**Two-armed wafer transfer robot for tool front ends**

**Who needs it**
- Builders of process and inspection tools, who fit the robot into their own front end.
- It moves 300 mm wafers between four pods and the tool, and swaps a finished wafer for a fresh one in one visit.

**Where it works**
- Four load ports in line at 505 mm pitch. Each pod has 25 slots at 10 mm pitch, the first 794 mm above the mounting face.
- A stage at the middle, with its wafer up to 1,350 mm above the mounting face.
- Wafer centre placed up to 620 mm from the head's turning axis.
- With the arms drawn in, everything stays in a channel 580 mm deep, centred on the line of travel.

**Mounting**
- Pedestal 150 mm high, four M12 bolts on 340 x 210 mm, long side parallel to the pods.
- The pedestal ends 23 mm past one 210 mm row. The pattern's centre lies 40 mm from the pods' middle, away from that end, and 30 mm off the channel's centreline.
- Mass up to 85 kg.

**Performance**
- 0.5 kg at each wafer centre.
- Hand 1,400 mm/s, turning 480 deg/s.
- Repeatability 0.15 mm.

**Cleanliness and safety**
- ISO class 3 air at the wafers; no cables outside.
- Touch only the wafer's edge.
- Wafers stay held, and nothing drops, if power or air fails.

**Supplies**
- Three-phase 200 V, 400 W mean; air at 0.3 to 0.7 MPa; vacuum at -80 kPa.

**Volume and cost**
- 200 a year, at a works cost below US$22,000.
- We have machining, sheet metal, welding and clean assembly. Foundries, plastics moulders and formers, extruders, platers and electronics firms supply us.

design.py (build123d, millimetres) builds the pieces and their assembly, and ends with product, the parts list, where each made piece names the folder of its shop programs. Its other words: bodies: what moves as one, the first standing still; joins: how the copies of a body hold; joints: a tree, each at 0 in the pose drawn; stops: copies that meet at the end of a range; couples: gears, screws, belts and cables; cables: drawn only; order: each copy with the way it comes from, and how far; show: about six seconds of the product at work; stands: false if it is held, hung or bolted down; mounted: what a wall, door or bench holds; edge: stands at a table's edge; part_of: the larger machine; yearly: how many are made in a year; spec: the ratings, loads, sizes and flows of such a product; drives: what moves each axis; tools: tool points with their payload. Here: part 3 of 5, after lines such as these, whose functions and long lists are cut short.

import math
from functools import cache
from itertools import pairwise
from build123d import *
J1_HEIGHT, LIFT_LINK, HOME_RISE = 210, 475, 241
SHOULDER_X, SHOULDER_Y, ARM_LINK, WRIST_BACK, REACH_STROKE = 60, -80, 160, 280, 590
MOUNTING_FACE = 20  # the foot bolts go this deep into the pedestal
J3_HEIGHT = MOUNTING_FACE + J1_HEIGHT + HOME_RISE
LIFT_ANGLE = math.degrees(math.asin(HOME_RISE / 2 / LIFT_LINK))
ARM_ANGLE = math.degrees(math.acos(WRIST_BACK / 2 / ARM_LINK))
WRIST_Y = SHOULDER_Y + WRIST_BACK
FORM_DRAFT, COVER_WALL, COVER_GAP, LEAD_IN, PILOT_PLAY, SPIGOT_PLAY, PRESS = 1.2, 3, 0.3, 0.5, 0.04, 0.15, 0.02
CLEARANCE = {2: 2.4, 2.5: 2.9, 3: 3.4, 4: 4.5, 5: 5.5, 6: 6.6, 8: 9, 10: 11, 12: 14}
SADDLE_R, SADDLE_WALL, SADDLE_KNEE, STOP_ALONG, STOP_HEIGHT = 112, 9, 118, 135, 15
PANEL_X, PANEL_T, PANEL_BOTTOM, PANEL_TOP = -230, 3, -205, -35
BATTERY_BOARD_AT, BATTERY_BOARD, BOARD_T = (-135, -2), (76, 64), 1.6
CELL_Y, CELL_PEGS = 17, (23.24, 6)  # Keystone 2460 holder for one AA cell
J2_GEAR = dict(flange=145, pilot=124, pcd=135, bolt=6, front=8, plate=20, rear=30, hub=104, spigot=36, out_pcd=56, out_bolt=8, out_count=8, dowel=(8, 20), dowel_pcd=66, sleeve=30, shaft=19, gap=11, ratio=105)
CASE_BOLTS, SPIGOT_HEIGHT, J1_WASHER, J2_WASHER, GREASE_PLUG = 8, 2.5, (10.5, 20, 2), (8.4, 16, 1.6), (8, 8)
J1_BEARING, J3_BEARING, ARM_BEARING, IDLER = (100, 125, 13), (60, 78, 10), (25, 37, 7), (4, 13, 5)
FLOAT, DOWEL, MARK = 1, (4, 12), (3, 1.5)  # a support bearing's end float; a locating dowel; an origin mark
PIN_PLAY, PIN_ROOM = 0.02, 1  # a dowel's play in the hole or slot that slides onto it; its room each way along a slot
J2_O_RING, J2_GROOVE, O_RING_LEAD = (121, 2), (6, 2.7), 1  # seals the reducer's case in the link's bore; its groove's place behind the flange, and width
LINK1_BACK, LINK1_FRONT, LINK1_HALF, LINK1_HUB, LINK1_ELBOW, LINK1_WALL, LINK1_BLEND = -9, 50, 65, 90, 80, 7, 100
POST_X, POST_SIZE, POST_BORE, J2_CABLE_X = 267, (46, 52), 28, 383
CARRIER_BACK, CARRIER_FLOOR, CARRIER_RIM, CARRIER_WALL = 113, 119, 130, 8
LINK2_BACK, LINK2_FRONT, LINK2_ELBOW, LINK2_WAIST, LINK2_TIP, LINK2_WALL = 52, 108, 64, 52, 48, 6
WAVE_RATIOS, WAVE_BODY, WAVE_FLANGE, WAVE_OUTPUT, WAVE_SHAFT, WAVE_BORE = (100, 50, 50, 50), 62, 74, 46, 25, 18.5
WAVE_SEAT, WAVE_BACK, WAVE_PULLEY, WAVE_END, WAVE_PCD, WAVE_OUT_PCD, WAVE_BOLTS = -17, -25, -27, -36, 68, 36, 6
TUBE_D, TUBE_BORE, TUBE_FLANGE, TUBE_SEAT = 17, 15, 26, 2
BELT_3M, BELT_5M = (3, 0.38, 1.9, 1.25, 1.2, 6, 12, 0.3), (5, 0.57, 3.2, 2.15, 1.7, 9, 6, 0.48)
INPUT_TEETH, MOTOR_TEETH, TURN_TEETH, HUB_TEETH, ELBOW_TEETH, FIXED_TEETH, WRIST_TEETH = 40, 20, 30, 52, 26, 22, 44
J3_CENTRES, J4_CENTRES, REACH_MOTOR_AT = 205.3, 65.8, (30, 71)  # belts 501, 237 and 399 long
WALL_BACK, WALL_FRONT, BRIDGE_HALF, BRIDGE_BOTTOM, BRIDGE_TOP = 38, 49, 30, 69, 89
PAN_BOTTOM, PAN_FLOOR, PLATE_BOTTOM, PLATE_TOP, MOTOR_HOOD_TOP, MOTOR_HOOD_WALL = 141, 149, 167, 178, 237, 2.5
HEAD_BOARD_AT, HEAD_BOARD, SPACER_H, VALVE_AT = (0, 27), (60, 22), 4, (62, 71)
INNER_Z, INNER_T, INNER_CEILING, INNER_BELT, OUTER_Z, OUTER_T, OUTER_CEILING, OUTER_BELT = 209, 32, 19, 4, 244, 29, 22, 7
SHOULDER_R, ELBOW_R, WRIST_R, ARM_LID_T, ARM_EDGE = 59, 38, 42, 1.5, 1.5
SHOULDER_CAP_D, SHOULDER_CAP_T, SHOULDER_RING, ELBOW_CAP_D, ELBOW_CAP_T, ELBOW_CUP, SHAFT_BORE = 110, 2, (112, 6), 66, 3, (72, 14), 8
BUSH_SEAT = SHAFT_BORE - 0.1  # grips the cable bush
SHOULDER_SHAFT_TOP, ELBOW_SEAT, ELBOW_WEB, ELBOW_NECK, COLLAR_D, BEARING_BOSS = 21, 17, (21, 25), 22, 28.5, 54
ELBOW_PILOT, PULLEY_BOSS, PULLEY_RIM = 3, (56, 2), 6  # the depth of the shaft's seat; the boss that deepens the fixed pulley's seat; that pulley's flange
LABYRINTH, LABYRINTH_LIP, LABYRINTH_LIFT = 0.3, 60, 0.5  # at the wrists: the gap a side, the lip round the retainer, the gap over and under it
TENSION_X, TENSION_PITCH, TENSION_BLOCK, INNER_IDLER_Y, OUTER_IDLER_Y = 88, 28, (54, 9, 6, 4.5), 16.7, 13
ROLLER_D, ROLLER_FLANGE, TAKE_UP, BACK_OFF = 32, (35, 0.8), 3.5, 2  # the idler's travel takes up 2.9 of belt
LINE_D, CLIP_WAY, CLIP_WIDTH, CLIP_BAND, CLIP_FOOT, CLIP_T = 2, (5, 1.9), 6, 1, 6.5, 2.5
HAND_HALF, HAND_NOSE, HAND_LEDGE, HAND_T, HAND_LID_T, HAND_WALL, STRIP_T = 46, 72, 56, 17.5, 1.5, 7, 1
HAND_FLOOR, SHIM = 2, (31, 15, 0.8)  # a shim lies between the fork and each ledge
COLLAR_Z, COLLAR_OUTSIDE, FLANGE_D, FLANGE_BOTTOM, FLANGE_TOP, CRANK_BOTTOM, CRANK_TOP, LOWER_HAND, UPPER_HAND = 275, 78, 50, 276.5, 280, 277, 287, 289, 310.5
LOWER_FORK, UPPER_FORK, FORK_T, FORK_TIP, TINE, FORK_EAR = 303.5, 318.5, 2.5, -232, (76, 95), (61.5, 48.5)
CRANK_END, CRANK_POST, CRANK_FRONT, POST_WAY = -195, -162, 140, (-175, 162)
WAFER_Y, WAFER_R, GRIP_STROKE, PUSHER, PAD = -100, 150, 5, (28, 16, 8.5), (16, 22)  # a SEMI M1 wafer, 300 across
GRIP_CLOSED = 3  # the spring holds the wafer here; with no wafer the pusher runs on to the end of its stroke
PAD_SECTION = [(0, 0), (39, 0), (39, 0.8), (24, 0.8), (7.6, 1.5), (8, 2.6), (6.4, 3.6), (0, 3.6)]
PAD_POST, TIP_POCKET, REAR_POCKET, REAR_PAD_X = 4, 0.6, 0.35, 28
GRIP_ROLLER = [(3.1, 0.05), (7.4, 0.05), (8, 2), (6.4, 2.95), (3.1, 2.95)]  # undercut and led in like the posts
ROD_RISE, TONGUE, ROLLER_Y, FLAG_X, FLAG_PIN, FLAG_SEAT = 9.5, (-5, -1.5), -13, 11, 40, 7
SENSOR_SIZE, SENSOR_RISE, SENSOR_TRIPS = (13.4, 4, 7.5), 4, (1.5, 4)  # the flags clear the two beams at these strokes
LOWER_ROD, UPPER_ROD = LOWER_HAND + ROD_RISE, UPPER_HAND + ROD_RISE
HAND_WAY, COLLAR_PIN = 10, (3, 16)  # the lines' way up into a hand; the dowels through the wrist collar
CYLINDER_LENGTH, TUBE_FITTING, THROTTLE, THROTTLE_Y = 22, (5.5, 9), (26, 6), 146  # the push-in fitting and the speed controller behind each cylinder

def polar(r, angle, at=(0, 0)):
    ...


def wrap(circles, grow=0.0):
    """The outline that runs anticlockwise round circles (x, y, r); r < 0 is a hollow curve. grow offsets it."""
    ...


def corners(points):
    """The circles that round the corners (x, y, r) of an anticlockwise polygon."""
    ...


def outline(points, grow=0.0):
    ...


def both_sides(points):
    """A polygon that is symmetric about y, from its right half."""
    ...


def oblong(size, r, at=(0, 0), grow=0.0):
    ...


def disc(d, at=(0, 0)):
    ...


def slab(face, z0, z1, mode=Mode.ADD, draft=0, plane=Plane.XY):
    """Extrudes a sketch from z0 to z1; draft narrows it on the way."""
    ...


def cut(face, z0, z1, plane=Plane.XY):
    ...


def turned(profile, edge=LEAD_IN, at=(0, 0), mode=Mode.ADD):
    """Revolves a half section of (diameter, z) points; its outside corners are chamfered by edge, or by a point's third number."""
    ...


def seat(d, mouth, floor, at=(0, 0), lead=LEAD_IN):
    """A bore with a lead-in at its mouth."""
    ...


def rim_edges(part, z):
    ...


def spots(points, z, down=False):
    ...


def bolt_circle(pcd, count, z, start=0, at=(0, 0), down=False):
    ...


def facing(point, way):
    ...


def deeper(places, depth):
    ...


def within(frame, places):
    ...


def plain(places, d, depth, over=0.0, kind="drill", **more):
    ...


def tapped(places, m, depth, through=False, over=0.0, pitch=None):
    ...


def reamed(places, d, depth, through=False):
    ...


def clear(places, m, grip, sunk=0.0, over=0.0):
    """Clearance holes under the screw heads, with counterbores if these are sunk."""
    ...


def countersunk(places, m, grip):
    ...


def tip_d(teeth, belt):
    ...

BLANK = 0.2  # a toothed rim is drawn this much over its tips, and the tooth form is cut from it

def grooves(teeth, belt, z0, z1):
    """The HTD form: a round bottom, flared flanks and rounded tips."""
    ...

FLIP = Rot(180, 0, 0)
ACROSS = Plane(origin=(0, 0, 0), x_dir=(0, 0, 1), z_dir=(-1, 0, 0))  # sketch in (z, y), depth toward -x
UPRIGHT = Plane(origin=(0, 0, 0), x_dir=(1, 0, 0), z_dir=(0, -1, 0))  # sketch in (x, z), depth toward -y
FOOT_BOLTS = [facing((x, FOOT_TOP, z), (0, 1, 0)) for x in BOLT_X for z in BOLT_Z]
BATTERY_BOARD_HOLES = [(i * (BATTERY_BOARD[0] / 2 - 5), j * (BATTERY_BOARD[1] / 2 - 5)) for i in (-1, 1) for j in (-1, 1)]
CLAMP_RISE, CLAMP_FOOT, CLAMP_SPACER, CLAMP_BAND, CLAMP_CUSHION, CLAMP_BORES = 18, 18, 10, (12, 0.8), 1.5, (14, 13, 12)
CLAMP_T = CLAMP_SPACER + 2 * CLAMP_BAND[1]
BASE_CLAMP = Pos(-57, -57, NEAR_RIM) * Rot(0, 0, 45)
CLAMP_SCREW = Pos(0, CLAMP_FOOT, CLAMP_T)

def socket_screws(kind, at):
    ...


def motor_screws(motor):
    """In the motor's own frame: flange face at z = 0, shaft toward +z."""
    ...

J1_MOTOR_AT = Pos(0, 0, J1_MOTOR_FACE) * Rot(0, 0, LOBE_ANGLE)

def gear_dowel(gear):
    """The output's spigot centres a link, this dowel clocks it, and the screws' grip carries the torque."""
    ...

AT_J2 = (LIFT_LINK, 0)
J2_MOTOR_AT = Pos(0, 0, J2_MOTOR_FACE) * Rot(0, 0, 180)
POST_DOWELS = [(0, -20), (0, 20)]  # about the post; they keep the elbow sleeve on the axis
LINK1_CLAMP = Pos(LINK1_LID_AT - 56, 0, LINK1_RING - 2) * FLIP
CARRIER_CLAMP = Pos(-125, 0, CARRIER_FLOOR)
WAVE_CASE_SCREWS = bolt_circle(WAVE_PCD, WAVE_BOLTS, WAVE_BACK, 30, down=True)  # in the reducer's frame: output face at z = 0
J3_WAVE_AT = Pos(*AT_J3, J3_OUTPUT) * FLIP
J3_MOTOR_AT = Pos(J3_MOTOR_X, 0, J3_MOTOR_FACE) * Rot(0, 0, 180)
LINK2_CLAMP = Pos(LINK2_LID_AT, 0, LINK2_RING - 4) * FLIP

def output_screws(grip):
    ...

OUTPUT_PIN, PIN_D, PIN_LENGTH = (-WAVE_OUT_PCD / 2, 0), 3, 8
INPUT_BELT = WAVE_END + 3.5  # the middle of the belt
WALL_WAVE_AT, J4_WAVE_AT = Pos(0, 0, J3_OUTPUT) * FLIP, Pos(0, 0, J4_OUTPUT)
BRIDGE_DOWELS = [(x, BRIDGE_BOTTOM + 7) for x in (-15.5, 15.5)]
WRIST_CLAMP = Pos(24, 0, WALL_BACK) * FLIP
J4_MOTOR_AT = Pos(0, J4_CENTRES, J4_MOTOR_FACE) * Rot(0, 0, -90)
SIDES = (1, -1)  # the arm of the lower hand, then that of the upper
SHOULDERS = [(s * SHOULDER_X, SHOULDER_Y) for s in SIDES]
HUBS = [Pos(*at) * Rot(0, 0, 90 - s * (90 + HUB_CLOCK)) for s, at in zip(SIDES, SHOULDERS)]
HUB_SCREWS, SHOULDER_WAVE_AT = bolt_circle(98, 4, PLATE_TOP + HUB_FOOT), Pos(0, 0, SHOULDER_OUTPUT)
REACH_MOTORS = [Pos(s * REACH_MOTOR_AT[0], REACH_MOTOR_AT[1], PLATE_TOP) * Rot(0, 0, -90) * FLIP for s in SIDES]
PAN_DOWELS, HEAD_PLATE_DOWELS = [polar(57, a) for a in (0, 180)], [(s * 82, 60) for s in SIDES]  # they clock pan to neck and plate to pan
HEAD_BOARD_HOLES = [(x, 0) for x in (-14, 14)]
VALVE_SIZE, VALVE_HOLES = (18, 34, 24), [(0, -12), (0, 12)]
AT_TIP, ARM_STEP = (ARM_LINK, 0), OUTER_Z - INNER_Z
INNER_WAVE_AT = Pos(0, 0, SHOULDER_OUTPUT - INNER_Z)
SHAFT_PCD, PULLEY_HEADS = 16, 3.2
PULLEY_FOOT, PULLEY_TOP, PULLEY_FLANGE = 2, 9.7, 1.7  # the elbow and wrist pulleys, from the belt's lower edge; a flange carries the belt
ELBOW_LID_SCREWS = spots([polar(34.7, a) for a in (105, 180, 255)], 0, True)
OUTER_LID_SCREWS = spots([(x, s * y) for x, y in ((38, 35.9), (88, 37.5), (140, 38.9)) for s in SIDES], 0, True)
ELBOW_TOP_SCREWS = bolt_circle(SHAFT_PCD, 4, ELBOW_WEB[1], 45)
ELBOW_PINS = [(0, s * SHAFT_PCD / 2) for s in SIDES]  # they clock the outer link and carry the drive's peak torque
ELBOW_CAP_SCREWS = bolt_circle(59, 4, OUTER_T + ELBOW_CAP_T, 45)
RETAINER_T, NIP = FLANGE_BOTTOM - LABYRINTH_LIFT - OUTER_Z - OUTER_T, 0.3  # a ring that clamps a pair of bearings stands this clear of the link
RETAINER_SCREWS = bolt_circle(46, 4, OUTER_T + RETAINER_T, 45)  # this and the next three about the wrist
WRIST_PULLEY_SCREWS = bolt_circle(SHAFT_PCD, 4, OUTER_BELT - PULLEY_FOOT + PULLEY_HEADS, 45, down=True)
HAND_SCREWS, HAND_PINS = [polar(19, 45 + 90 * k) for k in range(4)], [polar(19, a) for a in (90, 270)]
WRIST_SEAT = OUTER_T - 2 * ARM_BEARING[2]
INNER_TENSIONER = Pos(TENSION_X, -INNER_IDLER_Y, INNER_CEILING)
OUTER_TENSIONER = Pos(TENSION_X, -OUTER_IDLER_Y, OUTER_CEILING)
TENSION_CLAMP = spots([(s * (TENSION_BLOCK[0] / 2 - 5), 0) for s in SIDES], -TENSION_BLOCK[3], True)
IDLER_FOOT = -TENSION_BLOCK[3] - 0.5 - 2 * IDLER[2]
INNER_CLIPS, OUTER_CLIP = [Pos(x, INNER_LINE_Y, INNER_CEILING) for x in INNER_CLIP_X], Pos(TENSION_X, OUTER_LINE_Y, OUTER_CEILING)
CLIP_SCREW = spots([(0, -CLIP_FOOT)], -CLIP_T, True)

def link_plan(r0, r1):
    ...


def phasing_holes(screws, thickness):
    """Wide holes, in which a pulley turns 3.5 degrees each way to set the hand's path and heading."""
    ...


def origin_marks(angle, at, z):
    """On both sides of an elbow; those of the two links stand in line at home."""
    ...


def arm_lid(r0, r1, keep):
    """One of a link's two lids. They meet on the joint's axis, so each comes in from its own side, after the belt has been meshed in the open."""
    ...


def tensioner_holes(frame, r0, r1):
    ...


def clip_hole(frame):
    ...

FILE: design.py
@cache
def make_outer_link():
    # The room's wall is thickened at both tension screws, with a bay for the idler between them.
    left, right, bay = TENSION_X - TENSION_PITCH / 2, TENSION_X + TENSION_PITCH / 2, (TENSION_X, -15.9, 18.9)
    room = [(0, 0, 31.5), (left - 14, -25.2, 8.5), (left, -35.5, -5), bay, (right, -35.5, -5), (right + 14, -27.3, 8.5), (*AT_TIP, 37.5)]
    boss = ELBOW_WEB[0] - ELBOW_PILOT
    with BuildPart() as link:
        slab(link_plan(ELBOW_R, WRIST_R), ARM_LID_T, OUTER_T)
        chamfer(rim_edges(link, OUTER_T), ARM_EDGE)
        cut(wrap(room), ARM_LID_T, OUTER_CEILING)
        slab(disc(32), boss, OUTER_CEILING)
        slab(disc(BEARING_BOSS, AT_TIP), WRIST_SEAT - 2, OUTER_CEILING)
        seat(ELBOW_NECK + PILOT_PLAY, boss, ELBOW_WEB[0])
        cut(disc(30), ELBOW_WEB[1], OUTER_T)
        cut(oblong((14.5, 9), 3, (20.75, 0)), boss, OUTER_T)  # the hand's lines drop through here
        plain(spots([(0, 0)], ELBOW_WEB[1]), SHAFT_BORE, ELBOW_WEB[1] - ELBOW_WEB[0], through=True)
        cut(disc(BEARING_BOSS + 1, AT_TIP), OUTER_T - NIP, OUTER_T)
        seat(ARM_BEARING[1], OUTER_T - NIP, WRIST_SEAT, AT_TIP)
        cut(disc(ARM_BEARING[1] - 3, AT_TIP), ARM_LID_T, OUTER_T)
        clear(ELBOW_TOP_SCREWS, 3, ELBOW_WEB[1] - ELBOW_WEB[0])
        reamed(spots(ELBOW_PINS, ELBOW_WEB[0], True), PIN_D + PIN_PLAY / 2, ELBOW_WEB[1] - ELBOW_WEB[0], True)
        tapped(deeper(ELBOW_CAP_SCREWS, ELBOW_CAP_T), 2, 4)
        tapped(within(Pos(*AT_TIP), deeper(RETAINER_SCREWS, RETAINER_T + NIP)) + deeper(ELBOW_LID_SCREWS + OUTER_LID_SCREWS, ARM_LID_T), 2.5, 6)
        tensioner_holes(OUTER_TENSIONER, ELBOW_R, WRIST_R)
        clip_hole(OUTER_CLIP)
        origin_marks(90 + ARM_ANGLE, (0, 0), 6)
    return link.part


@cache
def make_elbow_lid():
    with BuildPart() as lid:
        arm_lid(ELBOW_R, WRIST_R, Keep.BOTTOM)
        cut(disc(PULLEY_BOSS[0] + 1), 0, ARM_LID_T)
        clear(ELBOW_LID_SCREWS, 2.5, ARM_LID_T)
    return lid.part


@cache
def make_outer_lid():
    with BuildPart() as lid:
        arm_lid(ELBOW_R, WRIST_R, Keep.TOP)
        cut(disc(PULLEY_BOSS[0] + 1), 0, ARM_LID_T)
        clear(OUTER_LID_SCREWS, 2.5, ARM_LID_T)
    return lid.part


@cache
def make_elbow_cap():
    top = OUTER_T + ELBOW_CAP_T
    with BuildPart() as cap:
        turned([(0, top - 1.2), (52, top - 1.2), (52, OUTER_T), (ELBOW_CAP_D, OUTER_T, 0.3), (ELBOW_CAP_D, top), (0, top)])
        countersunk(ELBOW_CAP_SCREWS, 2, ELBOW_CAP_T)
    return cap.part


@cache
def make_bearing_retainer():
    """It clamps the outer rings, and is the standing half of a labyrinth with the shaft's collar and flange and the hand's lip. Its countersunk screws centre it."""
    bore, relief, top = COLLAR_D + 2 * LABYRINTH, OUTER_T + LABYRINTH_LIFT, OUTER_T + RETAINER_T
    with BuildPart() as ring:
        turned([(33, OUTER_T), (BEARING_BOSS, OUTER_T), (BEARING_BOSS, top), (bore, top), (bore, relief), (33, relief)], 0.2)
        countersunk(RETAINER_SCREWS, 2.5, RETAINER_T)
    return ring.part


@cache
def make_wrist_shaft():
    foot, under, top = WRIST_SEAT - 2, FLANGE_BOTTOM - OUTER_Z, FLANGE_TOP - OUTER_Z
    with BuildPart() as shaft:
        turned([(BUSH_SEAT, foot), (ARM_BEARING[0], foot), (ARM_BEARING[0], OUTER_T), (COLLAR_D, OUTER_T), (COLLAR_D, under), (FLANGE_D, under), (FLANGE_D, top, 0.8), (BUSH_SEAT, top)], 0.3)
        tapped(bolt_circle(SHAFT_PCD, 4, foot, 45, down=True), 3, 8.5)
        tapped(spots(HAND_SCREWS, top), 3, top - under, True)
        reamed(spots(HAND_PINS, top), PIN_D + PIN_PLAY, top - under, True)
    return shaft.part


@cache
def make_wrist_pulley():
    tip, foot, top, floor = tip_d(WRIST_TEETH, BELT_5M) + BLANK, OUTER_BELT - PULLEY_FOOT, OUTER_BELT + PULLEY_TOP, WRIST_SEAT - 2.5
    teeth = foot + PULLEY_FLANGE
    with BuildPart() as pulley:
        turned([(SHAFT_BORE, foot, 0.5), (73, foot), (73, teeth), (tip, teeth), (tip, top, 0.6), (BEARING_BOSS + 4, top), (BEARING_BOSS + 4, floor - 1), (COLLAR_D, floor - 1), (COLLAR_D, WRIST_SEAT, 0),
                (ARM_BEARING[0] + 0.02, WRIST_SEAT), (ARM_BEARING[0] + 0.02, floor), (SHAFT_BORE, floor)], 0.3)
        grooves(WRIST_TEETH, BELT_5M, teeth, top)
        phasing_holes(WRIST_PULLEY_SCREWS, floor - foot)
    return pulley.part


@cache
def make_tensioner_block():
    length, back, front, t = TENSION_BLOCK
    with BuildPart() as block:
        slab(oblong((length, back + front), 2, (0, (front - back) / 2)), 0, -t)
        slab(disc(6.5), -t, -t - 0.5)
        for screw in TENSION_CLAMP:
            cut(wrap([(screw.position.X, y, CLEARANCE[3] / 2) for y in (-TAKE_UP, BACK_OFF)]), 0, -t)
        tapped(spots([(0, 0)], -t - 0.5, True), 4, t + 0.5, True)
    return block.part


ROLLER_TRACK = (ROLLER_FLANGE[1] - 1, 2 * IDLER[2] - ROLLER_FLANGE[1])  # between the flanges; its bearings stand on z = 0


@cache
def make_idler_roller():
    (flange, _), (low, high), seat_d, top = ROLLER_FLANGE, ROLLER_TRACK, IDLER[1] - PRESS / 2, 2 * IDLER[2]
    with BuildPart() as roller:
        turned([(IDLER[1] - 2, -1), (flange, -1), (flange, low, 0), (ROLLER_D, low), (ROLLER_D, high), (flange, high, 0), (flange, top), (seat_d, top), (seat_d, 0), (IDLER[1] - 2, 0)], 0.3)
    return roller.part


# ================================================================ hands, in the head's plan
WRISTS = [(s * SHOULDER_X, WRIST_Y) for s in SIDES]
FORK_ROW = (HAND_LEDGE + HAND_NOSE) / 2 + 1
FORK_SCREWS = spots([(s * x, FORK_ROW) for s in SIDES for x in (21, 40)], 0)  # about the fork's top face
FORK_PINS = spots([(s * 30.5, FORK_ROW) for s in SIDES], 0)
SHIMS = [Pos(*tuple(pin.position)[:2], -FORK_T) for pin in FORK_PINS]
# The rear posts stand back from the held wafer by the grip's travel, and higher by as much as their ledges have fallen there.
REAR_POST_Y = WAFER_Y + math.sqrt((WAFER_R + PAD_POST + GRIP_CLOSED) ** 2 - REAR_PAD_X ** 2)
PADS = [Pos(s * sum(TINE) / 2, FORK_TIP + PAD_POST, -TIP_POCKET) for s in SIDES] + [Pos(s * REAR_PAD_X, REAR_POST_Y, -REAR_POCKET) * Rot(0, 0, 180) for s in SIDES]
PAD_SCREWS = spots([tuple(place.position)[:2] for place in PADS], -FORK_T, True)
PUSHER_BACK = HAND_NOSE - 2
FLAG_END = PUSHER_BACK - FLAG_SEAT + FLAG_PIN
SENSOR_SEATS = [Pos(s * FLAG_X, FLAG_END - trip, -SENSOR_RISE) * Rot(0, 180, 0) for s, trip in zip(SIDES, SENSOR_TRIPS)]  # about the rod; the first reports open, the second empty
SENSOR_TAB, SENSOR_SCREWS = (7, 2), spots([(s * 4, 5.5) for s in SIDES], -2, True)
THROTTLE_SEAT, THROTTLE_SCREWS = Pos(0, THROTTLE_Y), spots([(-6, s * 5.5) for s in SIDES], THROTTLE[1] / 2)  # about the rod; about the speed controller
LOWER_TOP, UPPER_TOP = LOWER_HAND + HAND_T, UPPER_HAND + HAND_T
NOSE_SCREWS = [(s * 41.5, HAND_NOSE + 5) for s in SIDES]
LOWER_LID_SCREWS = spots(NOSE_SCREWS + [(42.5, 150), (-42.5, 150), (-41, 235), (15, 236.5), polar(35, 60, WRISTS[0]), polar(35, -30, WRISTS[0])], LOWER_TOP + HAND_LID_T)
UPPER_LID_SCREWS = spots(NOSE_SCREWS + [(42.5, 166), (-7, 215.5), (-127, 215), (-190, 162), (-158, 144), (-44.5, 141.5)], UPPER_TOP + HAND_LID_T)
COLLAR_HEADS, CRANK_HEADS = (FLANGE_BOTTOM + 0.2 + length for length in (25, 6))  # the screws end just short of the flange's underside
POST_BOLTS = spots([(-188, 147), (-168.5, 147), (-168.5, 177)], CRANK_BOTTOM + 4.2, True)
CRANK_DOWELS, POST_PIN = [(-178, 144.5), (-178, 173.5)], (DOWEL[0], 35)  # through the post into crank and hand
CRANK_WAY = math.degrees(math.atan2(POST_WAY[1] - WRIST_Y, POST_WAY[0] + SHOULDER_X))
CRANK_STRIP = Pos(*WRISTS[1]) * Rot(0, 0, CRANK_WAY)  # along the groove from the wrist to the post

STRIP_SCREWS = spots([(40, 9), (85, -9)], CRANK_TOP + STRIP_T)
CRANK_TAIL = [(CRANK_END, 166, 4), (CRANK_END, CRANK_FRONT, 2)]
CRANK_HEEL = (-129, 219)


def nose_port(rod, x=0):
    return facing((x, HAND_NOSE, rod), (0, -1, 0))


def lower_plan():
    x, y = WRISTS[0]
    return wrap(corners([(-HAND_HALF, y + 40, 8), (-HAND_HALF, HAND_NOSE, 3), (HAND_HALF, HAND_NOSE, 3), (HAND_HALF, y + 40, 1)])[:3] + [(HAND_HALF + 4.5, y - 44, -4.5), (x, y, 40)])


def upper_plan():
    return outline([(-HAND_HALF, HAND_NOSE, 3), (HAND_HALF, HAND_NOSE, 3), (HAND_HALF, 168, 4), (-5, CRANK_HEEL[1], 4), (*CRANK_HEEL, 20), *CRANK_TAIL, (-HAND_HALF, CRANK_FRONT, 4.5)])


def hand_base(plan, room, foot, fork, rod, way):
    """What both hand bases have: a box that opens upward, two ledges for the fork, the cylinder's thread and bosses for the sensors and the speed controller."""
    floor, ledge = foot + HAND_FLOOR, fork - FORK_T - SHIM[2]
    with BuildPart() as base:
        slab(plan, foot, foot + HAND_T)
        notch = PUSHER[0] / 2 + 0.2
        slab(outline(both_sides([(notch, HAND_NOSE, 2.5), (notch, HAND_LEDGE, 2), (HAND_HALF, HAND_LEDGE, 3), (HAND_HALF, HAND_NOSE + 6, 0)])), foot, ledge)
        cut(outline(room), floor, foot + HAND_T)
        slab(oblong((38, 16), 2, (0, FLAG_END + 1)), floor, rod - SENSOR_RISE)
        slab(oblong((14, 18), 2, (-4, THROTTLE_Y)), floor, rod - THROTTLE[1] / 2)
        plain(spots([way], floor), BUSH_SEAT, HAND_FLOOR, through=True)
        tapped(within(Pos(0, 0, ledge), FORK_SCREWS), 3, ledge - foot, True)
        reamed(within(Pos(0, 0, ledge), FORK_PINS), PIN_D - PRESS, PIN_LENGTH - FORK_T - SHIM[2], ledge - foot < PIN_LENGTH)
        tapped([nose_port(rod)], 12, 14, True, pitch=1)
        plain([nose_port(rod, s * FLAG_X) for s in SIDES], 3.5, 14, 2, through=True)
        for sensor in within(Pos(0, 0, rod), SENSOR_SEATS):
            tapped(within(sensor, deeper(SENSOR_SCREWS, SENSOR_TAB[1])), 2, 3.6)
        tapped(within(Pos(0, 0, rod) * THROTTLE_SEAT, deeper(THROTTLE_SCREWS, THROTTLE[1])), 2, 4.6)
    return base.part


@cache
def make_lower_hand_base():
    side, (x, y) = HAND_HALF - HAND_WALL, WRISTS[0]
    room = [(-side, HAND_NOSE + 14, 7), (side, HAND_NOSE + 14, 7), (side, 150, 7), (26, 170, 7), (26, y - 6, 4), (x + 7, y - 6, 5), (x + 7, y + 6, 5), (26, y + 6, 4), (26, y + 33, 7), (-side, y + 33, 7)]
    with BuildPart() as base:
        add(hand_base(lower_plan(), room, LOWER_HAND, LOWER_FORK, LOWER_ROD, (x, y)))
        clear(within(Pos(x, y), spots(HAND_SCREWS, COLLAR_HEADS)), 3, COLLAR_HEADS - LOWER_HAND, LOWER_TOP - COLLAR_HEADS)
        reamed(within(Pos(x, y), spots(HAND_PINS, LOWER_HAND, True)), PIN_D + PIN_PLAY, 5)
        tapped(deeper(LOWER_LID_SCREWS, HAND_LID_T), 2, 5.5)
    return base.part


@cache
def make_upper_hand_base():
    side, (x, y) = HAND_HALF - HAND_WALL, POST_WAY
    room = [(-side, HAND_NOSE + 14, 7), (side, HAND_NOSE + 14, 7), (side, 165, 7), (-8, 212, 7), (-126, 212, 12), (-156, 187, 7), (-156, y + 6, 4), (x - 7, y + 6, 5), (x - 7, y - 6, 5), (-150, y - 6, 4),
            (-140, CRANK_FRONT + HAND_WALL, 7), (-side, CRANK_FRONT + HAND_WALL, 10)]
    with BuildPart() as base:
        add(hand_base(upper_plan(), room, UPPER_HAND, UPPER_FORK, UPPER_ROD, (x, y)))
        tapped(deeper(POST_BOLTS, UPPER_HAND - CRANK_BOTTOM - 4.2), 4, 12.5)
        reamed(spots(CRANK_DOWELS, UPPER_HAND, True), DOWEL[0] + PIN_PLAY, DOWEL[1] / 2 + 1)
        tapped(deeper(UPPER_LID_SCREWS, HAND_LID_T), 2, 5.5)
    return base.part


@cache
def make_lower_hand_lid():
    with BuildPart() as lid:
        slab(lower_plan(), LOWER_TOP, LOWER_TOP + HAND_LID_T)
        countersunk(LOWER_LID_SCREWS, 2, HAND_LID_T)
    return lid.part


@cache
def make_upper_hand_lid():
    with BuildPart() as lid:
        slab(upper_plan(), UPPER_TOP, UPPER_TOP + HAND_LID_T)
        countersunk(UPPER_LID_SCREWS, 2, HAND_LID_T)
    return lid.part


# Collar and crank: the recess guides each onto the shaft's flange, two dowels locate it, and a lip reaches down round the bearing retainer.
FLANGE_RECESS, LIP_BORE, LIP_BOTTOM = FLANGE_D + SPIGOT_PLAY, BEARING_BOSS + 2 * LABYRINTH, OUTER_Z + OUTER_T + LABYRINTH_LIFT


@cache
def make_wrist_collar():
    top = LOWER_HAND
    with BuildPart() as collar:
        turned([(HAND_WAY, FLANGE_TOP), (FLANGE_RECESS, FLANGE_TOP), (FLANGE_RECESS, FLANGE_BOTTOM), (LIP_BORE, FLANGE_BOTTOM), (LIP_BORE, LIP_BOTTOM, 0.3), (LABYRINTH_LIP, LIP_BOTTOM, 0.3), (LABYRINTH_LIP, COLLAR_Z),
                (COLLAR_OUTSIDE, COLLAR_Z), (COLLAR_OUTSIDE, top), (HAND_WAY, top)])
        clear(spots(HAND_SCREWS, top), 3, top - FLANGE_TOP)
        reamed(spots(HAND_PINS, top), PIN_D - PRESS, top - FLANGE_TOP, True)
    return collar.part


@cache
def make_crank():
    wrist = WRISTS[1]
    rim = corners([(-100, 236, 1), *CRANK_TAIL, (-150, CRANK_FRONT, 20), (-60, 160, 1)])[1:4]
    with BuildPart() as crank:
        slab(wrap([*rim, (*wrist, COLLAR_OUTSIDE / 2 + 1), (-100, 200, 34)]), CRANK_BOTTOM, CRANK_TOP)
        slab(disc(COLLAR_OUTSIDE, wrist), COLLAR_Z, CRANK_BOTTOM)
        slab(disc(LABYRINTH_LIP, wrist), LIP_BOTTOM, COLLAR_Z)
        cut(disc(LIP_BORE, wrist), LIP_BOTTOM, FLANGE_BOTTOM)
        cut(disc(FLANGE_RECESS, wrist), FLANGE_BOTTOM, FLANGE_TOP)  # the flange has the lead-in
        cut(wrap([(*wrist, 5), (*POST_WAY, 5)]), FLANGE_TOP + 1.5, CRANK_TOP)
        cut(disc(10, wrist), FLANGE_TOP, CRANK_TOP)
        clear(within(CRANK_STRIP, spots(HAND_SCREWS, CRANK_HEADS)), 3, CRANK_HEADS - FLANGE_TOP, CRANK_TOP - CRANK_HEADS)
        reamed(within(CRANK_STRIP, spots(HAND_PINS, FLANGE_TOP, True)), PIN_D - PRESS, CRANK_TOP - FLANGE_TOP, True)
        reamed(spots(CRANK_DOWELS, CRANK_BOTTOM, True), DOWEL[0] + PIN_PLAY, CRANK_TOP - CRANK_BOTTOM, True)
        tapped(within(CRANK_STRIP, deeper(STRIP_SCREWS, STRIP_T)), 2.5, 6.5)
        clear(POST_BOLTS, 4, CRANK_TOP - CRANK_BOTTOM - 4.2, 4.2)
    return crank.part


@cache
def make_crank_strip():
    with BuildPart() as strip:
        slab(oblong((112, 26), 4, (46, 0)), CRANK_TOP, CRANK_TOP + STRIP_T)
        clear(STRIP_SCREWS, 2.5, STRIP_T)
    return strip.part


@cache
def make_crank_post():
    (x0, y0, _), (x1, y1) = CRANK_TAIL[0], CRANK_HEEL
    back, top = y0 + (y1 - y0) * (CRANK_POST - x0) / (x1 - x0), UPPER_HAND
    with BuildPart() as post:
        slab(outline([*CRANK_TAIL, (CRANK_POST, CRANK_FRONT, 1), (CRANK_POST, back, 1)]), CRANK_TOP, top)
        seat(HAND_WAY, top, CRANK_TOP, POST_WAY)
        clear(deeper(POST_BOLTS, CRANK_TOP - CRANK_BOTTOM - 4.2), 4, top - CRANK_TOP)
        reamed(spots(CRANK_DOWELS, top), POST_PIN[0] - PRESS, top - CRANK_TOP, True)
    return post.part


def pad_plan(grow=0.0):
    return oblong(PAD, 2, (0, PAD[1] / 2 - PAD_POST), grow)


def pad_pockets():
    """The sketch and the floor of each pad's pocket; those at the tips run out."""
    run_out = oblong((PAD[0], PAD[1] + 4), 2, (0, PAD[1] / 2 - PAD_POST - 2), 0.05)
    return [(Pos(0, 0, -place.position.Z) * place * plan, place.position.Z) for place, plan in zip(PADS, [run_out] * 2 + [pad_plan(0.05)] * 2)]


@cache
def make_fork():
    root, notch, knee = HAND_NOSE - 0.5, PUSHER[0] / 2 + 0.2, -188
    ear = [(FORK_EAR[0] - 2.5, FORK_EAR[1] - 11.5, 4), (FORK_EAR[0] + 10.5, FORK_EAR[1], 7), (HAND_HALF + 2, root, 2)]
    half = [(31, -62, 29), (TINE[0], knee, 60), (TINE[0], FORK_TIP, 1.5), (TINE[1], FORK_TIP, 1.5), (TINE[1], knee, 60), *ear, (notch, root, 1), (notch, WAFER_Y + WAFER_R - 3, 3.5)]
    with BuildPart() as fork:
        slab(wrap([(0, -86, -30)] + both_sides(corners(both_sides(half))[1:len(half)])), 0, -FORK_T)
        for plan, floor in pad_pockets():
            cut(plan, 0, floor)
        countersunk(PAD_SCREWS, 2, FORK_T)
        clear(FORK_SCREWS + spots([(s * FORK_EAR[0], FORK_EAR[1]) for s in SIDES], 0), 3, FORK_T)
        reamed(FORK_PINS, PIN_D + 0.03, FORK_T, True)
    return fork.part


@cache
def make_fork_shim():
    """Drawn at its mean thickness. Each pair is ground to the height, roll and pitch measured on its hand, with the tips 0.6 up against their sag.
    The fork is clamped flat on the whole shim, so tightening doesn't move it."""
    length, width, t = SHIM
    with BuildPart() as shim:
        slab(oblong((length, width), 2, (0, HAND_NOSE - 0.5 - width / 2 - FORK_ROW)), -t, 0)
        clear(spots([(0, 0)] + [tuple(screw.position - FORK_PINS[0].position)[:2] for screw in FORK_SCREWS[:2]], 0), 3, t)
    return shim.part


@cache
def make_wafer_pad():
    """Of static-dissipative acetal, as is the grip roller; only the wafer's edge touches it."""
    top = PAD_SECTION[-1][1]
    with BuildPart() as rest:
        turned(PAD_SECTION, 0)
        slab(pad_plan(), 0, top, Mode.INTERSECT)
        tapped(spots([(0, 0)], 0, True), 2, top, True)
    return rest.part


@cache
def make_pusher():
    """Its tongue lies level with the fork: this way up in the upper hand, turned over in the lower."""
    width, length, block = PUSHER
    with BuildPart() as pusher:
        slab(outline(both_sides([(width / 2, -length, 2), (width / 2, 0, 1)])), TONGUE[0], 3)
        cut(oblong((2 * width, length), 0, (0, -block - length / 2)), TONGUE[1], 3)
        tapped(spots([(0, ROLLER_Y)], TONGUE[1]), 2, TONGUE[1] - TONGUE[0], True)
        tapped([facing((0, 0, 0), (0, 1, 0))], 3, 6)
        reamed([facing((s * FLAG_X, 0, 0), (0, 1, 0)) for s in SIDES], PIN_D - 1.5 * PRESS, FLAG_SEAT)
    return pusher.part


@cache
def make_grip_roller():
    """It rolls on the wafer's edge, so that the wafer centres itself between the tip posts."""
    with BuildPart() as roller:
        turned(GRIP_ROLLER, 0)
    return roller.part


@cache
def make_battery_board():
    with BuildPart() as board:
        slab(oblong(BATTERY_BOARD, 0), 0, BOARD_T)
        plain(spots(BATTERY_BOARD_HOLES, BOARD_T), 3.2, BOARD_T)
        plain(spots([(s * CELL_PEGS[0], CELL_Y - s * CELL_PEGS[1]) for s in (-1, 1)], BOARD_T), 2.6, BOARD_T)
    return board.part


@cache
def make_junction_board():
    with BuildPart() as board:
        slab(oblong(HEAD_BOARD, 0), 0, BOARD_T)
        plain(spots(HEAD_BOARD_HOLES, BOARD_T), 3.2, BOARD_T)
    return board.part


# ================================================================ bought parts
CAP_HEAD = {2: (3.8, 1.5), 3: (5.5, 2.5), 4: (7, 3), 5: (8.5, 4), 6: (10, 5), 8: (13, 6), 10: (16, 8), 12: (18, 10)}
BUTTON_HEAD = {2.5: (4.7, 1.3, 1.5), 3: (5.7, 1.65, 2), 4: (7.6, 2.2, 2.5)}
RUN = 0.03  # the gap a side between a bought unit's fixed and moving parts


def hexagon(across_flats):
    return outline([(*polar(across_flats / math.sqrt(3), 60 * k), 0) for k in range(6)])


@cache
def make_screw(standard):
    kind, size = standard.split(" M")
    m, length = map(float, size.split("x"))
    shank = [(0, -length), (m, -length, 0.12 * m)]
    if kind == "ISO4762":
        head, key = CAP_HEAD[m]
        section, top = [(m, 0), (head, 0, 0), (head, m, 0.1 * m), (0, m)], m
    elif kind == "ISO7380":
        head, top, key = BUTTON_HEAD[m]
        section = [(m, 0), (head, 0, 0), (head, 0.15 * top), (0.85 * head, 0.6 * top), (0.5 * head, top), (0, top)]
    elif kind == "ISO10642":
        section, top, key = [(m, -0.62 * m), (2.24 * m, 0), (0, 0)], 0, 0.63 * m
    else:
        section, top, key = [(m, 0, 0), (0, 0)], 0, m / 2
    with BuildPart() as screw:
        turned(shank + section, 0)
        cut(hexagon(key), top, top - (0.55 if kind == "ISO4762" else 0.4) * m)
    return screw.part


@cache
def make_ring(bore, outside, width, edge=0.0):
    """A washer, a spacer, a bearing's ring, or with no bore a pin."""
    with BuildPart() as ring:
        turned([(bore, 0), (outside, 0), (outside, width), (bore, width)], edge)
    return ring.part


def make_dowel(size):
    return make_ring(0, *size, size[0] / 10)


def make_inner_ring(bearing):
    bore, outside, width = bearing
    return make_ring(bore, bore + 0.32 * (outside - bore), width, 0.3)


def make_outer_ring(bearing):
    bore, outside, width = bearing
    return make_ring(bore + 0.32 * (outside - bore) + 2 * RUN, outside, width, 0.3)


def make_support_ring(bearing, outer):
    (bore, outside, width), gap = bearing, 2 * RUN * outer
    land, race, edge = bore + 0.32 * (outside - bore) + gap, bore + 0.7 * (outside - bore) + gap, 0.3 * width - gap / 2
    seat_d = outside if outer else bore
    with BuildPart() as ring:
        turned([(seat_d, 0), (land, 0), (land, edge, 0), (race, edge, 0), (race, width - edge, 0), (land, width - edge, 0), (land, width), (seat_d, width)], 0.3)
    return ring.part


@cache
def make_seal(seal):
    bore, outside, width = seal
    with BuildPart() as ring:
        turned([(bore + 2, 0), (outside, 0), (outside, width), (outside - 3, width), (outside - 3, 1.5), (bore + 4, 1.5), (bore + 3, width - 1), (bore, width - 2), (bore + 2, width - 4)], 0)
    return ring.part


@cache
def make_o_ring(bore, cord):
    with BuildPart() as ring:
        Torus((bore + cord) / 2, cord / 2)
    return ring.part


def key_face(shaft, rise=2.5, play=0.0):
    """A parallel key 6 x 6 on a shaft, DIN 6885; its flanks are a fit in the hub's keyway, which is 2.8 deep and clears its back."""
    return oblong((shaft / 2 + rise, 6 + 2 * play), 0, ((shaft / 2 + rise) / 2, 0))


def motor_joints(motor):
    """Where the stator ends, and where the brake ends."""
    brake_end = motor["encoder"] - motor["length"]
    return brake_end + motor["brake"], brake_end


def motor_sockets(motor):
    """The mouths of the power and the encoder socket."""
    stator_end, brake_end = motor_joints(motor)
    rise = 6 + motor["size"] / 20
    return Vector(motor["size"] / 2 + rise, 0, stator_end + motor["size"] / 6 + 2), Vector(motor["cap"] / 2 + rise, 0, brake_end - motor["encoder"] / 2)


def motor_shell(motor, z0, z1):
    size = motor["size"]
    slab(oblong((size, size), size / 10), z0, z1)
    for x, y in (polar(motor["pcd"] / 2, 45 + 90 * k) for k in range(4)):  # room for the screws and their key
        reach = 0.95 * motor["bolt"] + 0.4
        cut(wrap([(x, y, reach), (2 * x, 2 * y, 4 * reach)]), min(z0, -motor["flange"]), z1)


def make_motor_stator(motor):
    (end, _), size, socket = motor_joints(motor), motor["size"], motor_sockets(motor)[0]
    with BuildPart() as stator:
        motor_shell(motor, 0, end)
        slab(disc(motor["pilot"]), 0, motor["step"])
        slab(oblong((size / 2, size / 3), 1, (socket.X - size / 4, 0)), socket.Z - size / 8, socket.Z + size / 8)
        cut(disc(0.48 * size + 1), -motor["flange"] - 4, end + 5)
        cut(disc(motor["shaft"] + 2 * RUN), motor["step"], end)
        plain(motor_screws(motor), CLEARANCE[motor["bolt"]], motor["flange"])
    return stator.part


def make_motor_brake(motor):
    start, end = motor_joints(motor)
    with BuildPart() as brake:
        motor_shell(motor, start, end)
        cut(disc(0.6 * motor["size"] + 1), start - 4, start - 8)
        cut(disc(motor["shaft"] + 1), start, end)
    return brake.part


def make_motor_encoder(motor):
    (_, start), end, socket = motor_joints(motor), -motor["length"], motor_sockets(motor)[1]
    with BuildPart() as encoder:
        turned([(0, end), (motor["cap"], end, 2), (motor["cap"], start, 0), (0, start)])
        slab(oblong((motor["cap"] / 2, 12), 1, (socket.X - motor["cap"] / 4, 0)), socket.Z - 5, socket.Z + 5)
        cut(disc(0.7 * motor["cap"]), start, end + 5)
    return encoder.part


def make_motor_rotor(motor):
    (stator_end, brake_end), d, reach = motor_joints(motor), motor["shaft"], motor["reach"]
    with BuildPart() as rotor:
        turned([(0, brake_end - 7), (d, brake_end - 7), (d, reach), (0, reach)])
        slab(disc(0.48 * motor["size"]), -motor["flange"] - 4 - RUN, stator_end + 5 + RUN)  # magnets
        slab(disc(0.6 * motor["cap"]), brake_end - 5, brake_end - 6)  # code disc
        if motor["brake"]:
            slab(disc(0.6 * motor["size"]), stator_end - 4.5, stator_end - 7.5)
        if d > 10:
            slab(key_face(d), reach - 26, reach - 2)
        else:
            cut(oblong((2, d), 0, (d / 2 + 0.5, 0)), 5, reach)
    return rotor.part


# Cycloidal reducers: the output face at z = 0, the motor toward -z.
def gear_depths(gear):
    """The front and the back of the flange, and the back of the case."""
    return -gear["front"], -gear["front"] - gear["plate"], -gear["front"] - gear["plate"] - gear["rear"]


def make_gear_case(gear):
    (front, back, end), hub = gear_depths(gear), gear["hub"] + 2 * RUN
    with BuildPart() as case:
        turned([(hub, -1), (gear["pilot"], -1), (gear["pilot"], front), (gear["flange"], front), (gear["flange"], back), (gear["pilot"], back), (gear["pilot"], end), (hub, end),
                (hub, end + 18, 0), (hub - 8, end + 18, 0), (hub - 8, -20, 0), (hub, -20, 0)])
        plain(bolt_circle(gear["pcd"], CASE_BOLTS, front, 22.5), CLEARANCE[gear["bolt"]], gear["plate"])
    return case.part


def make_j2_gear_case():
    """Its pilot is sold with a groove for an O-ring."""
    middle, half = gear_depths(J2_GEAR)[1] - J2_GROOVE[0], J2_GROOVE[1] / 2
    with BuildPart() as case:
        add(make_gear_case(J2_GEAR))
        cut(disc(J2_GEAR["flange"]) - disc(J2_O_RING[0]), middle - half, middle + half)
    return case.part


def gear_taps(gear):
    return bolt_circle(gear["out_pcd"], gear["out_count"], 0, 22.5)


def make_gear_output(gear):
    end, hub, bore = gear_depths(gear)[2], gear["hub"], gear["sleeve"] + 2 * RUN
    with BuildPart() as output:
        turned([(0, SPIGOT_HEIGHT), (gear["spigot"], SPIGOT_HEIGHT), (gear["spigot"], 0), (hub, 0), (hub, RUN - 20, 0), (hub - 8, RUN - 20), (hub - 8, end + 18 - RUN), (hub, end + 18 - RUN, 0), (hub, end + 1),
                (bore, end + 1), (bore, end + 6, 0), (bore + 6, end + 6), (bore + 6, end + 12), (bore, end + 12, 0), (bore, -10), (0, -10)])
        plain(gear_taps(gear), gear["out_bolt"], 23)
        plain(spots([gear_dowel(gear)], 0), gear["dowel"][0], gear["dowel"][1] / 2)
    return output.part


def make_gear_input(gear, motor):
    end, d, motor_face = gear_depths(gear)[2], gear["sleeve"], gear_depths(gear)[2] - gear["gap"]
    nose, floor, bore = motor_face + motor["step"] + 1, motor_face + motor["reach"] + 1, motor["shaft"] + 0.02
    with BuildPart() as pinion:
        turned([(bore, nose), (d, nose), (d, end + 6 + RUN), (d + 6, end + 6 + RUN), (d + 6, end + 12 - RUN), (d, end + 12 - RUN), (d, floor + 5), (20, floor + 5), (20, -12), (0, -12), (0, floor), (bore, floor)])
        cut(key_face(motor["shaft"], 2.8, 0.02), nose, floor)
    return pinion.part


@cache
def make_wave_case():
    bore, hub = WAVE_SHAFT + 2 * RUN, WAVE_OUTPUT + 2 * RUN
    with BuildPart() as case:
        turned([(hub, -1), (WAVE_BODY, -1), (WAVE_BODY, WAVE_SEAT), (WAVE_FLANGE, WAVE_SEAT), (WAVE_FLANGE, WAVE_BACK), (bore, WAVE_BACK), (bore, WAVE_BACK + 1.5), (43.2, WAVE_BACK + 1.5), (43.2, WAVE_SEAT, 0),
                (hub, WAVE_SEAT), (hub, -8, 0), (hub + 5, -8), (hub + 5, -3), (hub, -3, 0)], 0.3)
        plain(WAVE_CASE_SCREWS, CLEARANCE[3], WAVE_SEAT - WAVE_BACK)
    return case.part


@cache
def make_wave_output():
    """The crossed roller bearing's inner ring with the flexspline."""
    d, cup = WAVE_OUTPUT, -10.5
    with BuildPart() as output:
        turned([(TUBE_D + 1, -TUBE_SEAT), (TUBE_FLANGE, -TUBE_SEAT), (TUBE_FLANGE, 0), (d, 0), (d, -3 - RUN), (d + 5, -3 - RUN), (d + 5, RUN - 8), (d, RUN - 8), (d, cup), (43, cup), (43, WAVE_BACK + 2), (41.8, WAVE_BACK + 2),
                (41.8, cup), (TUBE_D + 1, cup)], 0.2)
        plain(output_screws(0), 4, 9)
        plain(spots([OUTPUT_PIN], 0), PIN_D + PIN_PLAY, PIN_LENGTH / 2 + 0.5)
    return output.part


@cache
def make_wave_generator():
    with BuildPart() as generator:
        turned([(WAVE_BORE, -10.5 - RUN), (WAVE_SHAFT, -10.5 - RUN), (WAVE_SHAFT, WAVE_SEAT), (41.7, WAVE_SEAT), (41.7, WAVE_BACK + 1.5 + RUN), (WAVE_SHAFT, WAVE_BACK + 1.5 + RUN), (WAVE_SHAFT, WAVE_END), (WAVE_BORE, WAVE_END)], 0.3)
        cut(oblong((2, 12), 0, (WAVE_SHAFT / 2 + 0.5, 0)), WAVE_END, WAVE_END + 7)
    return generator.part


PULLEY_SET_SCREW = facing((6.5, 0, -8), (1, 0, 0))


@cache
def make_motor_pulley(teeth):
    tip = tip_d(teeth, BELT_3M)
    with BuildPart() as pulley:
        turned([(8, -11.5), (14, -11.5), (14, -4.75), (tip + 4, -4.75), (tip + 4, -3.75), (tip + BLANK, -3.75), (tip + BLANK, 3.75), (tip + 4, 3.75), (tip + 4, 4.75), (8, 4.75)], 0.2)
        grooves(teeth, BELT_3M, -3.75, 3.75)
        plain(deeper([PULLEY_SET_SCREW], -0.5), 3, 4)
    return pulley.part


@cache
def make_belt(belt, teeth, other, centres, idler_y=None):
    """It lies on the pulleys' tips; its teeth aren't drawn."""
    path = [(0, 0, tip_d(teeth, belt) / 2), (centres, 0, tip_d(other, belt) / 2)]
    if idler_y:
        path.insert(1, (TENSION_X, -idler_y, -ROLLER_D / 2 - belt[4]))
    with BuildPart() as band:
        slab(wrap(path, belt[4]), -belt[5] / 2, belt[5] / 2)
        cut(wrap(path), -belt[5] / 2, belt[5] / 2)
    return band.part


@cache
def make_buffer():
    with BuildPart() as buffer:
        turned([(0, -7), (6, -7), (6, 0), (25, 0, 0), (25, STOP_HEIGHT, 2), (0, STOP_HEIGHT)])
    return buffer.part


@cache
def make_socket(kind):
    flange, _, barrel, back = kind
    with BuildPart() as socket:
        turned([(0, -12), (back, -12), (back, PANEL_T), (barrel, PANEL_T, 0), (barrel, 27), (barrel - 5, 27), (barrel - 5, 12), (0, 12)])
        slab(oblong((flange, flange), 4), PANEL_T, PANEL_T + 3)
        slab(oblong((3, 2), 0, (0, barrel / 2 - 3)), 12, 26)  # key
        plain(socket_screws(kind, (0, 0)), CLEARANCE[3], 3)
    return socket.part


@cache
def make_fitting():
    with BuildPart() as fitting:
        turned([(4, -14), (12, -14), (12, 16), (10, 16), (10, 19), (6, 19), (6, 4), (4, 4)])
        slab(hexagon(14), PANEL_T, PANEL_T + 5)
        cut(disc(6), 4, 19)
        cut(disc(4), -14, 4)
    return fitting.part


@cache
def make_nut(m, across_flats, height):
    with BuildPart() as nut:
        slab(hexagon(across_flats), 0, height)
        cut(disc(m), 0, height)
    return nut.part


@cache
def make_cable_bush(length):
    """It hangs by its flange, whose underside is z = 0."""
    with BuildPart() as bush:
        turned([(SHAFT_BORE - 1, -length), (SHAFT_BORE, -length), (SHAFT_BORE, 0), (9.6, 0), (9.6, 0.5), (SHAFT_BORE - 1, 0.5)], 0)
    return bush.part


@cache
def make_grommet(bore, groove, lip, wall):
    """For a wall of this thickness, whose top is z = 0."""
    with BuildPart() as grommet:
        turned([(bore, -wall - 1.5), (lip, -wall - 1.5, 0.6), (lip, -wall, 0), (groove, -wall), (groove, 0), (lip, 0, 0), (lip, 1.5), (bore, 1.5)])
    return grommet.part


@cache
def make_cable_clamp(bore):
    """z = 0 is the face that its spacer stands on; band and cushion are drawn as one."""
    width, band = CLAMP_BAND
    with BuildPart() as clamp:
        slab(disc(bore + 2 * (CLAMP_CUSHION + band), (CLAMP_RISE, 0)), -width / 2, width / 2, plane=ACROSS)
        slab(oblong((width, CLAMP_FOOT + 5), 0, (0, (CLAMP_FOOT + 5) / 2)), CLAMP_SPACER, CLAMP_T)
        cut(disc(bore, (CLAMP_RISE, 0)), -width / 2, width / 2, ACROSS)
        plain([CLAMP_SCREW], CLEARANCE[4], 2 * band)
    return clamp.part


@cache
def make_line_clip():
    """z = 0 is the ceiling that it is screwed to; the lines run along x."""
    (span, height), foot = CLIP_WAY, CLIP_FOOT + CLIP_WIDTH / 2
    with BuildPart() as clip:
        slab(oblong((2 * height, span), LINE_D / 2, grow=CLIP_BAND), -CLIP_WIDTH / 2, CLIP_WIDTH / 2, plane=ACROSS)
        split(bisect_by=Plane.XY, keep=Keep.BOTTOM)
        slab(oblong((CLIP_WIDTH, foot), 0, (0, -foot / 2)), 0, -CLIP_T)
        cut(oblong((2 * height, span), LINE_D / 2), -CLIP_WIDTH / 2, CLIP_WIDTH / 2, ACROSS)
        plain(CLIP_SCREW, CLEARANCE[2.5], CLIP_T)
    return clip.part


@cache
def make_valves():
    with BuildPart() as valves:
        slab(oblong(VALVE_SIZE[:2], 1.5), 0, VALVE_SIZE[2])
        for x in (-4.6, 4.6):  # the two solenoids
            slab(oblong((8.4, 16), 1, (x, 0)), VALVE_SIZE[2], VALVE_SIZE[2] + 10)
        plain(spots(VALVE_HOLES, VALVE_SIZE[2]), CLEARANCE[3], VALVE_SIZE[2])
    return valves.part


@cache
def make_cylinder():
    """Pull type: its spring drives the rod out and air draws it in; z = 0 is the face that it is screwed against."""
    bore = 8 + 2 * RUN
    with BuildPart() as cylinder:
        turned([(3 + 2 * RUN, 1.5), (14.5, 1.5), (14.5, 0), (12, 0), (12, -13), (10.5, -13), (10.5, -CYLINDER_LENGTH), (3, -CYLINDER_LENGTH), (3, 4 - CYLINDER_LENGTH), (1.2, 4 - CYLINDER_LENGTH),
                (1.2, -13), (bore, -13), (bore, GRIP_STROKE - 10), (3 + 2 * RUN, GRIP_STROKE - 10)], 0.2)
        cut(disc(16) - hexagon(13), 0, 1.5)
    return cylinder.part


@cache
def make_cylinder_rod():
    with BuildPart() as rod:
        turned([(0, -13), (8, -13), (8, -10), (3, -10), (3, 7), (0, 7)], 0.2)
        for s in SIDES:  # spanner flats
            cut(oblong((1, 3), 0, (s * 1.75, 0)), -2, 1)
    return rod.part


@cache
def make_tube_fitting():
    """z = 0 is the face that its gasket seals on; the tube goes 6 deep."""
    d, length = TUBE_FITTING
    with BuildPart() as fitting:
        turned([(1, -3), (3, -3), (3, 0), (d, 0, 0), (d, length - 1), (4, length - 1), (4, length), (2, length), (2, length - 6), (1, length - 6)], 0.2)
        slab(hexagon(d + 0.1) - disc(3), 0, 3)
    return fitting.part


@cache
def make_speed_controller():
    """The tube's axis is y; air enters freely through a check valve and leaves past the needle, whose knob points to -x."""
    length, t = THROTTLE
    with BuildPart() as body:
        slab(disc(t - 0.4), -length / 2, length / 2, plane=UPRIGHT)
        slab(oblong((12.5, 16), 1, (-3.25, 0)), -t / 2, t / 2)
        slab(disc(3), 9, 16, plane=ACROSS)
        slab(disc(5), 16, 20, plane=ACROSS)
        cut(disc(2), -length / 2, length / 2, UPRIGHT)
        plain(THROTTLE_SCREWS, CLEARANCE[2], t)
    return body.part


@cache
def make_sensor():
    """Its foot is z = 0, and its beam crosses the slot in y = 0."""
    width, length, height = SENSOR_SIZE
    with BuildPart() as sensor:
        slab(oblong((width, length), 0), 0, -height)
        slab(oblong((width, SENSOR_TAB[0]), 0, (0, (length + SENSOR_TAB[0]) / 2)), 0, -SENSOR_TAB[1])
        cut(oblong((5, length), 0), -SENSOR_TAB[1], -height)
        plain(SENSOR_SCREWS, CLEARANCE[2], SENSOR_TAB[1])
    return sensor.part


@cache
def make_shoulder_screw():
    """z = 0 is the face that its shoulder bears on."""
    with BuildPart() as screw:
        turned([(0, -3), (2, -3), (2, 0), (3, 0, 0), (3, 3), (5, 3, 0), (5, 4.3), (0, 4.3)], 0.2)
        cut(hexagon(1.5), 4.3, 3.1)
    return screw.part


@cache
def make_grease_plug():
    d, length = GREASE_PLUG
    with BuildPart() as plug:
        turned([(0, -length), (d, -length), (d, 0), (0, 0)])
        cut(hexagon(4), 0, -4)
    return plug.part


# ================================================================ where everything stands
SIDE = Pos(0, 0, MOUNTING_FACE + J1_HEIGHT) * Rot(90, 0, 0)
LINK1 = SIDE * Rot(0, 0, LIFT_ANGLE)
ELBOW = LINK1 * Pos(*AT_J2)
LINK2 = ELBOW * Rot(0, 0, 180 - 2 * LIFT_ANGLE)
WRIST = SIDE * Pos(0, HOME_RISE)
HEAD = Pos(0, 0, J3_HEIGHT)
ARMS = ("lower", "upper")
INNER = [HEAD * Pos(*at, INNER_Z) * Rot(0, 0, 90 - s * ARM_ANGLE) for s, at in zip(SIDES, SHOULDERS)]
INNER_TIP = [arm * Pos(*AT_TIP) for arm in INNER]
OUTER = [tip * Pos(0, 0, ARM_STEP) * Rot(0, 0, 2 * s * ARM_ANGLE) for s, tip in zip(SIDES, INNER_TIP)]
OUTER_TIP = [arm * Pos(*AT_TIP) for arm in OUTER]
ELBOW_SHAFTS = [arm * Pos(0, 0, -ARM_STEP) for arm in OUTER]
WRIST_SHAFTS = [HEAD * place * Pos(0, 0, OUTER_Z) for place in (Pos(*WRISTS[0]), CRANK_STRIP)]
FORKS = [HEAD * Pos(0, 0, z) for z in (LOWER_FORK, UPPER_FORK)]
CYLINDERS = [HEAD * nose_port(rod) for rod in (LOWER_ROD, UPPER_ROD)]
SENSORS = [HEAD * Pos(0, 0, rod) * place for rod in (LOWER_ROD, UPPER_ROD) for place in SENSOR_SEATS]
THROTTLES = [HEAD * Pos(0, 0, rod) * THROTTLE_SEAT for rod in (LOWER_ROD, UPPER_ROD)]
PUSHERS = [HEAD * Pos(0, PUSHER_BACK, LOWER_ROD) * Rot(0, 180, 0), HEAD * Pos(0, PUSHER_BACK, UPPER_ROD)]
GRIP_ROLLERS = [fork * Pos(0, PUSHER_BACK + ROLLER_Y) for fork in FORKS]

J1_GEAR_AT, J2_GEAR_AT = Pos(0, 0, LINK1_BACK), Pos(0, 0, LINK2_BACK)
# J3, J4, J5 and J6: the reducers' cases and their outputs, the motors and their pulleys
WAVE_CASES = [LINK2 * J3_WAVE_AT, HEAD * J4_WAVE_AT, *(HEAD * hub * SHOULDER_WAVE_AT for hub in HUBS)]
WAVE_OUTPUTS = [WRIST * WALL_WAVE_AT, HEAD * J4_WAVE_AT, *(arm * INNER_WAVE_AT for arm in INNER)]
J1_SERVO, J2_SERVO, J3_SERVO, J4_SERVO = SIDE * J1_MOTOR_AT, ELBOW * J2_MOTOR_AT, LINK2 * J3_MOTOR_AT, HEAD * J4_MOTOR_AT
REACH_SERVOS = within(HEAD, REACH_MOTORS)
SMALL_SERVOS, SLIDING_SERVOS = [J3_SERVO, J4_SERVO, *REACH_SERVOS], [J3_SERVO, *REACH_SERVOS]
BELT_MIDDLES = [case * Pos(0, 0, INPUT_BELT) for case in WAVE_CASES]
MOTOR_PULLEYS = [motor * Pos(0, 0, (motor.inverse() * belt).position.Z) * (FLIP if motor in REACH_SERVOS else Location()) for motor, belt in zip(SMALL_SERVOS, BELT_MIDDLES)]
INPUT_BELTS = [Location(Plane(belt.position, x_dir=pulley.position - belt.position, z_dir=Plane(belt).z_dir)) for belt, pulley in zip(BELT_MIDDLES, MOTOR_PULLEYS)]
REACH_CENTRES = math.dist(SHOULDERS[0], REACH_MOTOR_AT)
TENSIONERS = [arm * INNER_TENSIONER for arm in INNER] + [arm * OUTER_TENSIONER for arm in OUTER]
IDLER_BEARINGS = [place * Pos(0, 0, IDLER_FOOT + k * IDLER[2]) for place in TENSIONERS for k in (0, 1)]
ARM_BEARINGS = [tip * Pos(0, 0, z + k * ARM_BEARING[2]) for tips, z in ((INNER_TIP, ELBOW_SEAT), (OUTER_TIP, WRIST_SEAT)) for tip in tips for k in (0, 1)]
CLAMPS = [SIDE * BASE_CLAMP, LINK1 * LINK1_CLAMP, ELBOW * CARRIER_CLAMP, LINK2 * LINK2_CLAMP, WRIST * WRIST_CLAMP]
CLAMP_BODIES = ["base", "first link", "first link", "second link", "wrist"]
LINE_CLIPS = [arm * clip for arm in INNER for clip in INNER_CLIPS] + [arm * OUTER_CLIP for arm in OUTER]
CLIP_BODIES = [f"{arm} inner link" for arm in ARMS for _ in INNER_CLIPS] + [f"{arm} outer link" for arm in ARMS]
LOCATING_DOWELS = ([LINK1 * Pos(POST_X + x, y, z) for z in (LINK1_FRONT, CARRIER_BACK) for x, y in POST_DOWELS] + within(WRIST, spots(BRIDGE_DOWELS, WALL_FRONT))
                   + within(HEAD, spots(PAN_DOWELS, PAN_BOTTOM) + spots(HEAD_PLATE_DOWELS, PLATE_BOTTOM)))
CASE_BODIES, OUTPUT_BODIES = ["second link", "wrist", "head", "head"], ["wrist", "head", "lower inner link", "upper inner link"]
BELTED = ["J3", "J4", "lower reach", "upper reach"]


def on(body, frame, places):
    return [(body, frame * p) for p in places]


def on_each(bodies, frames, places):
    return [pair for body, frame in zip(bodies, frames) for pair in on(body, frame, places)]


def on_arms(part, frames, places):
    return on_each([f"{arm} {part}" for arm in ARMS], frames, places)


TENSIONER_BODIES = [f"{arm} {link} link" for link in ("inner", "outer") for arm in ARMS]
# All screws but those of covers and lids go in with thread locker.
SCREWS = {  # name: standard, and the body and place of each
    "Foot bolt": ("ISO4762 M12x35", on("base", SIDE, deeper(FOOT_BOLTS, -2.5))),
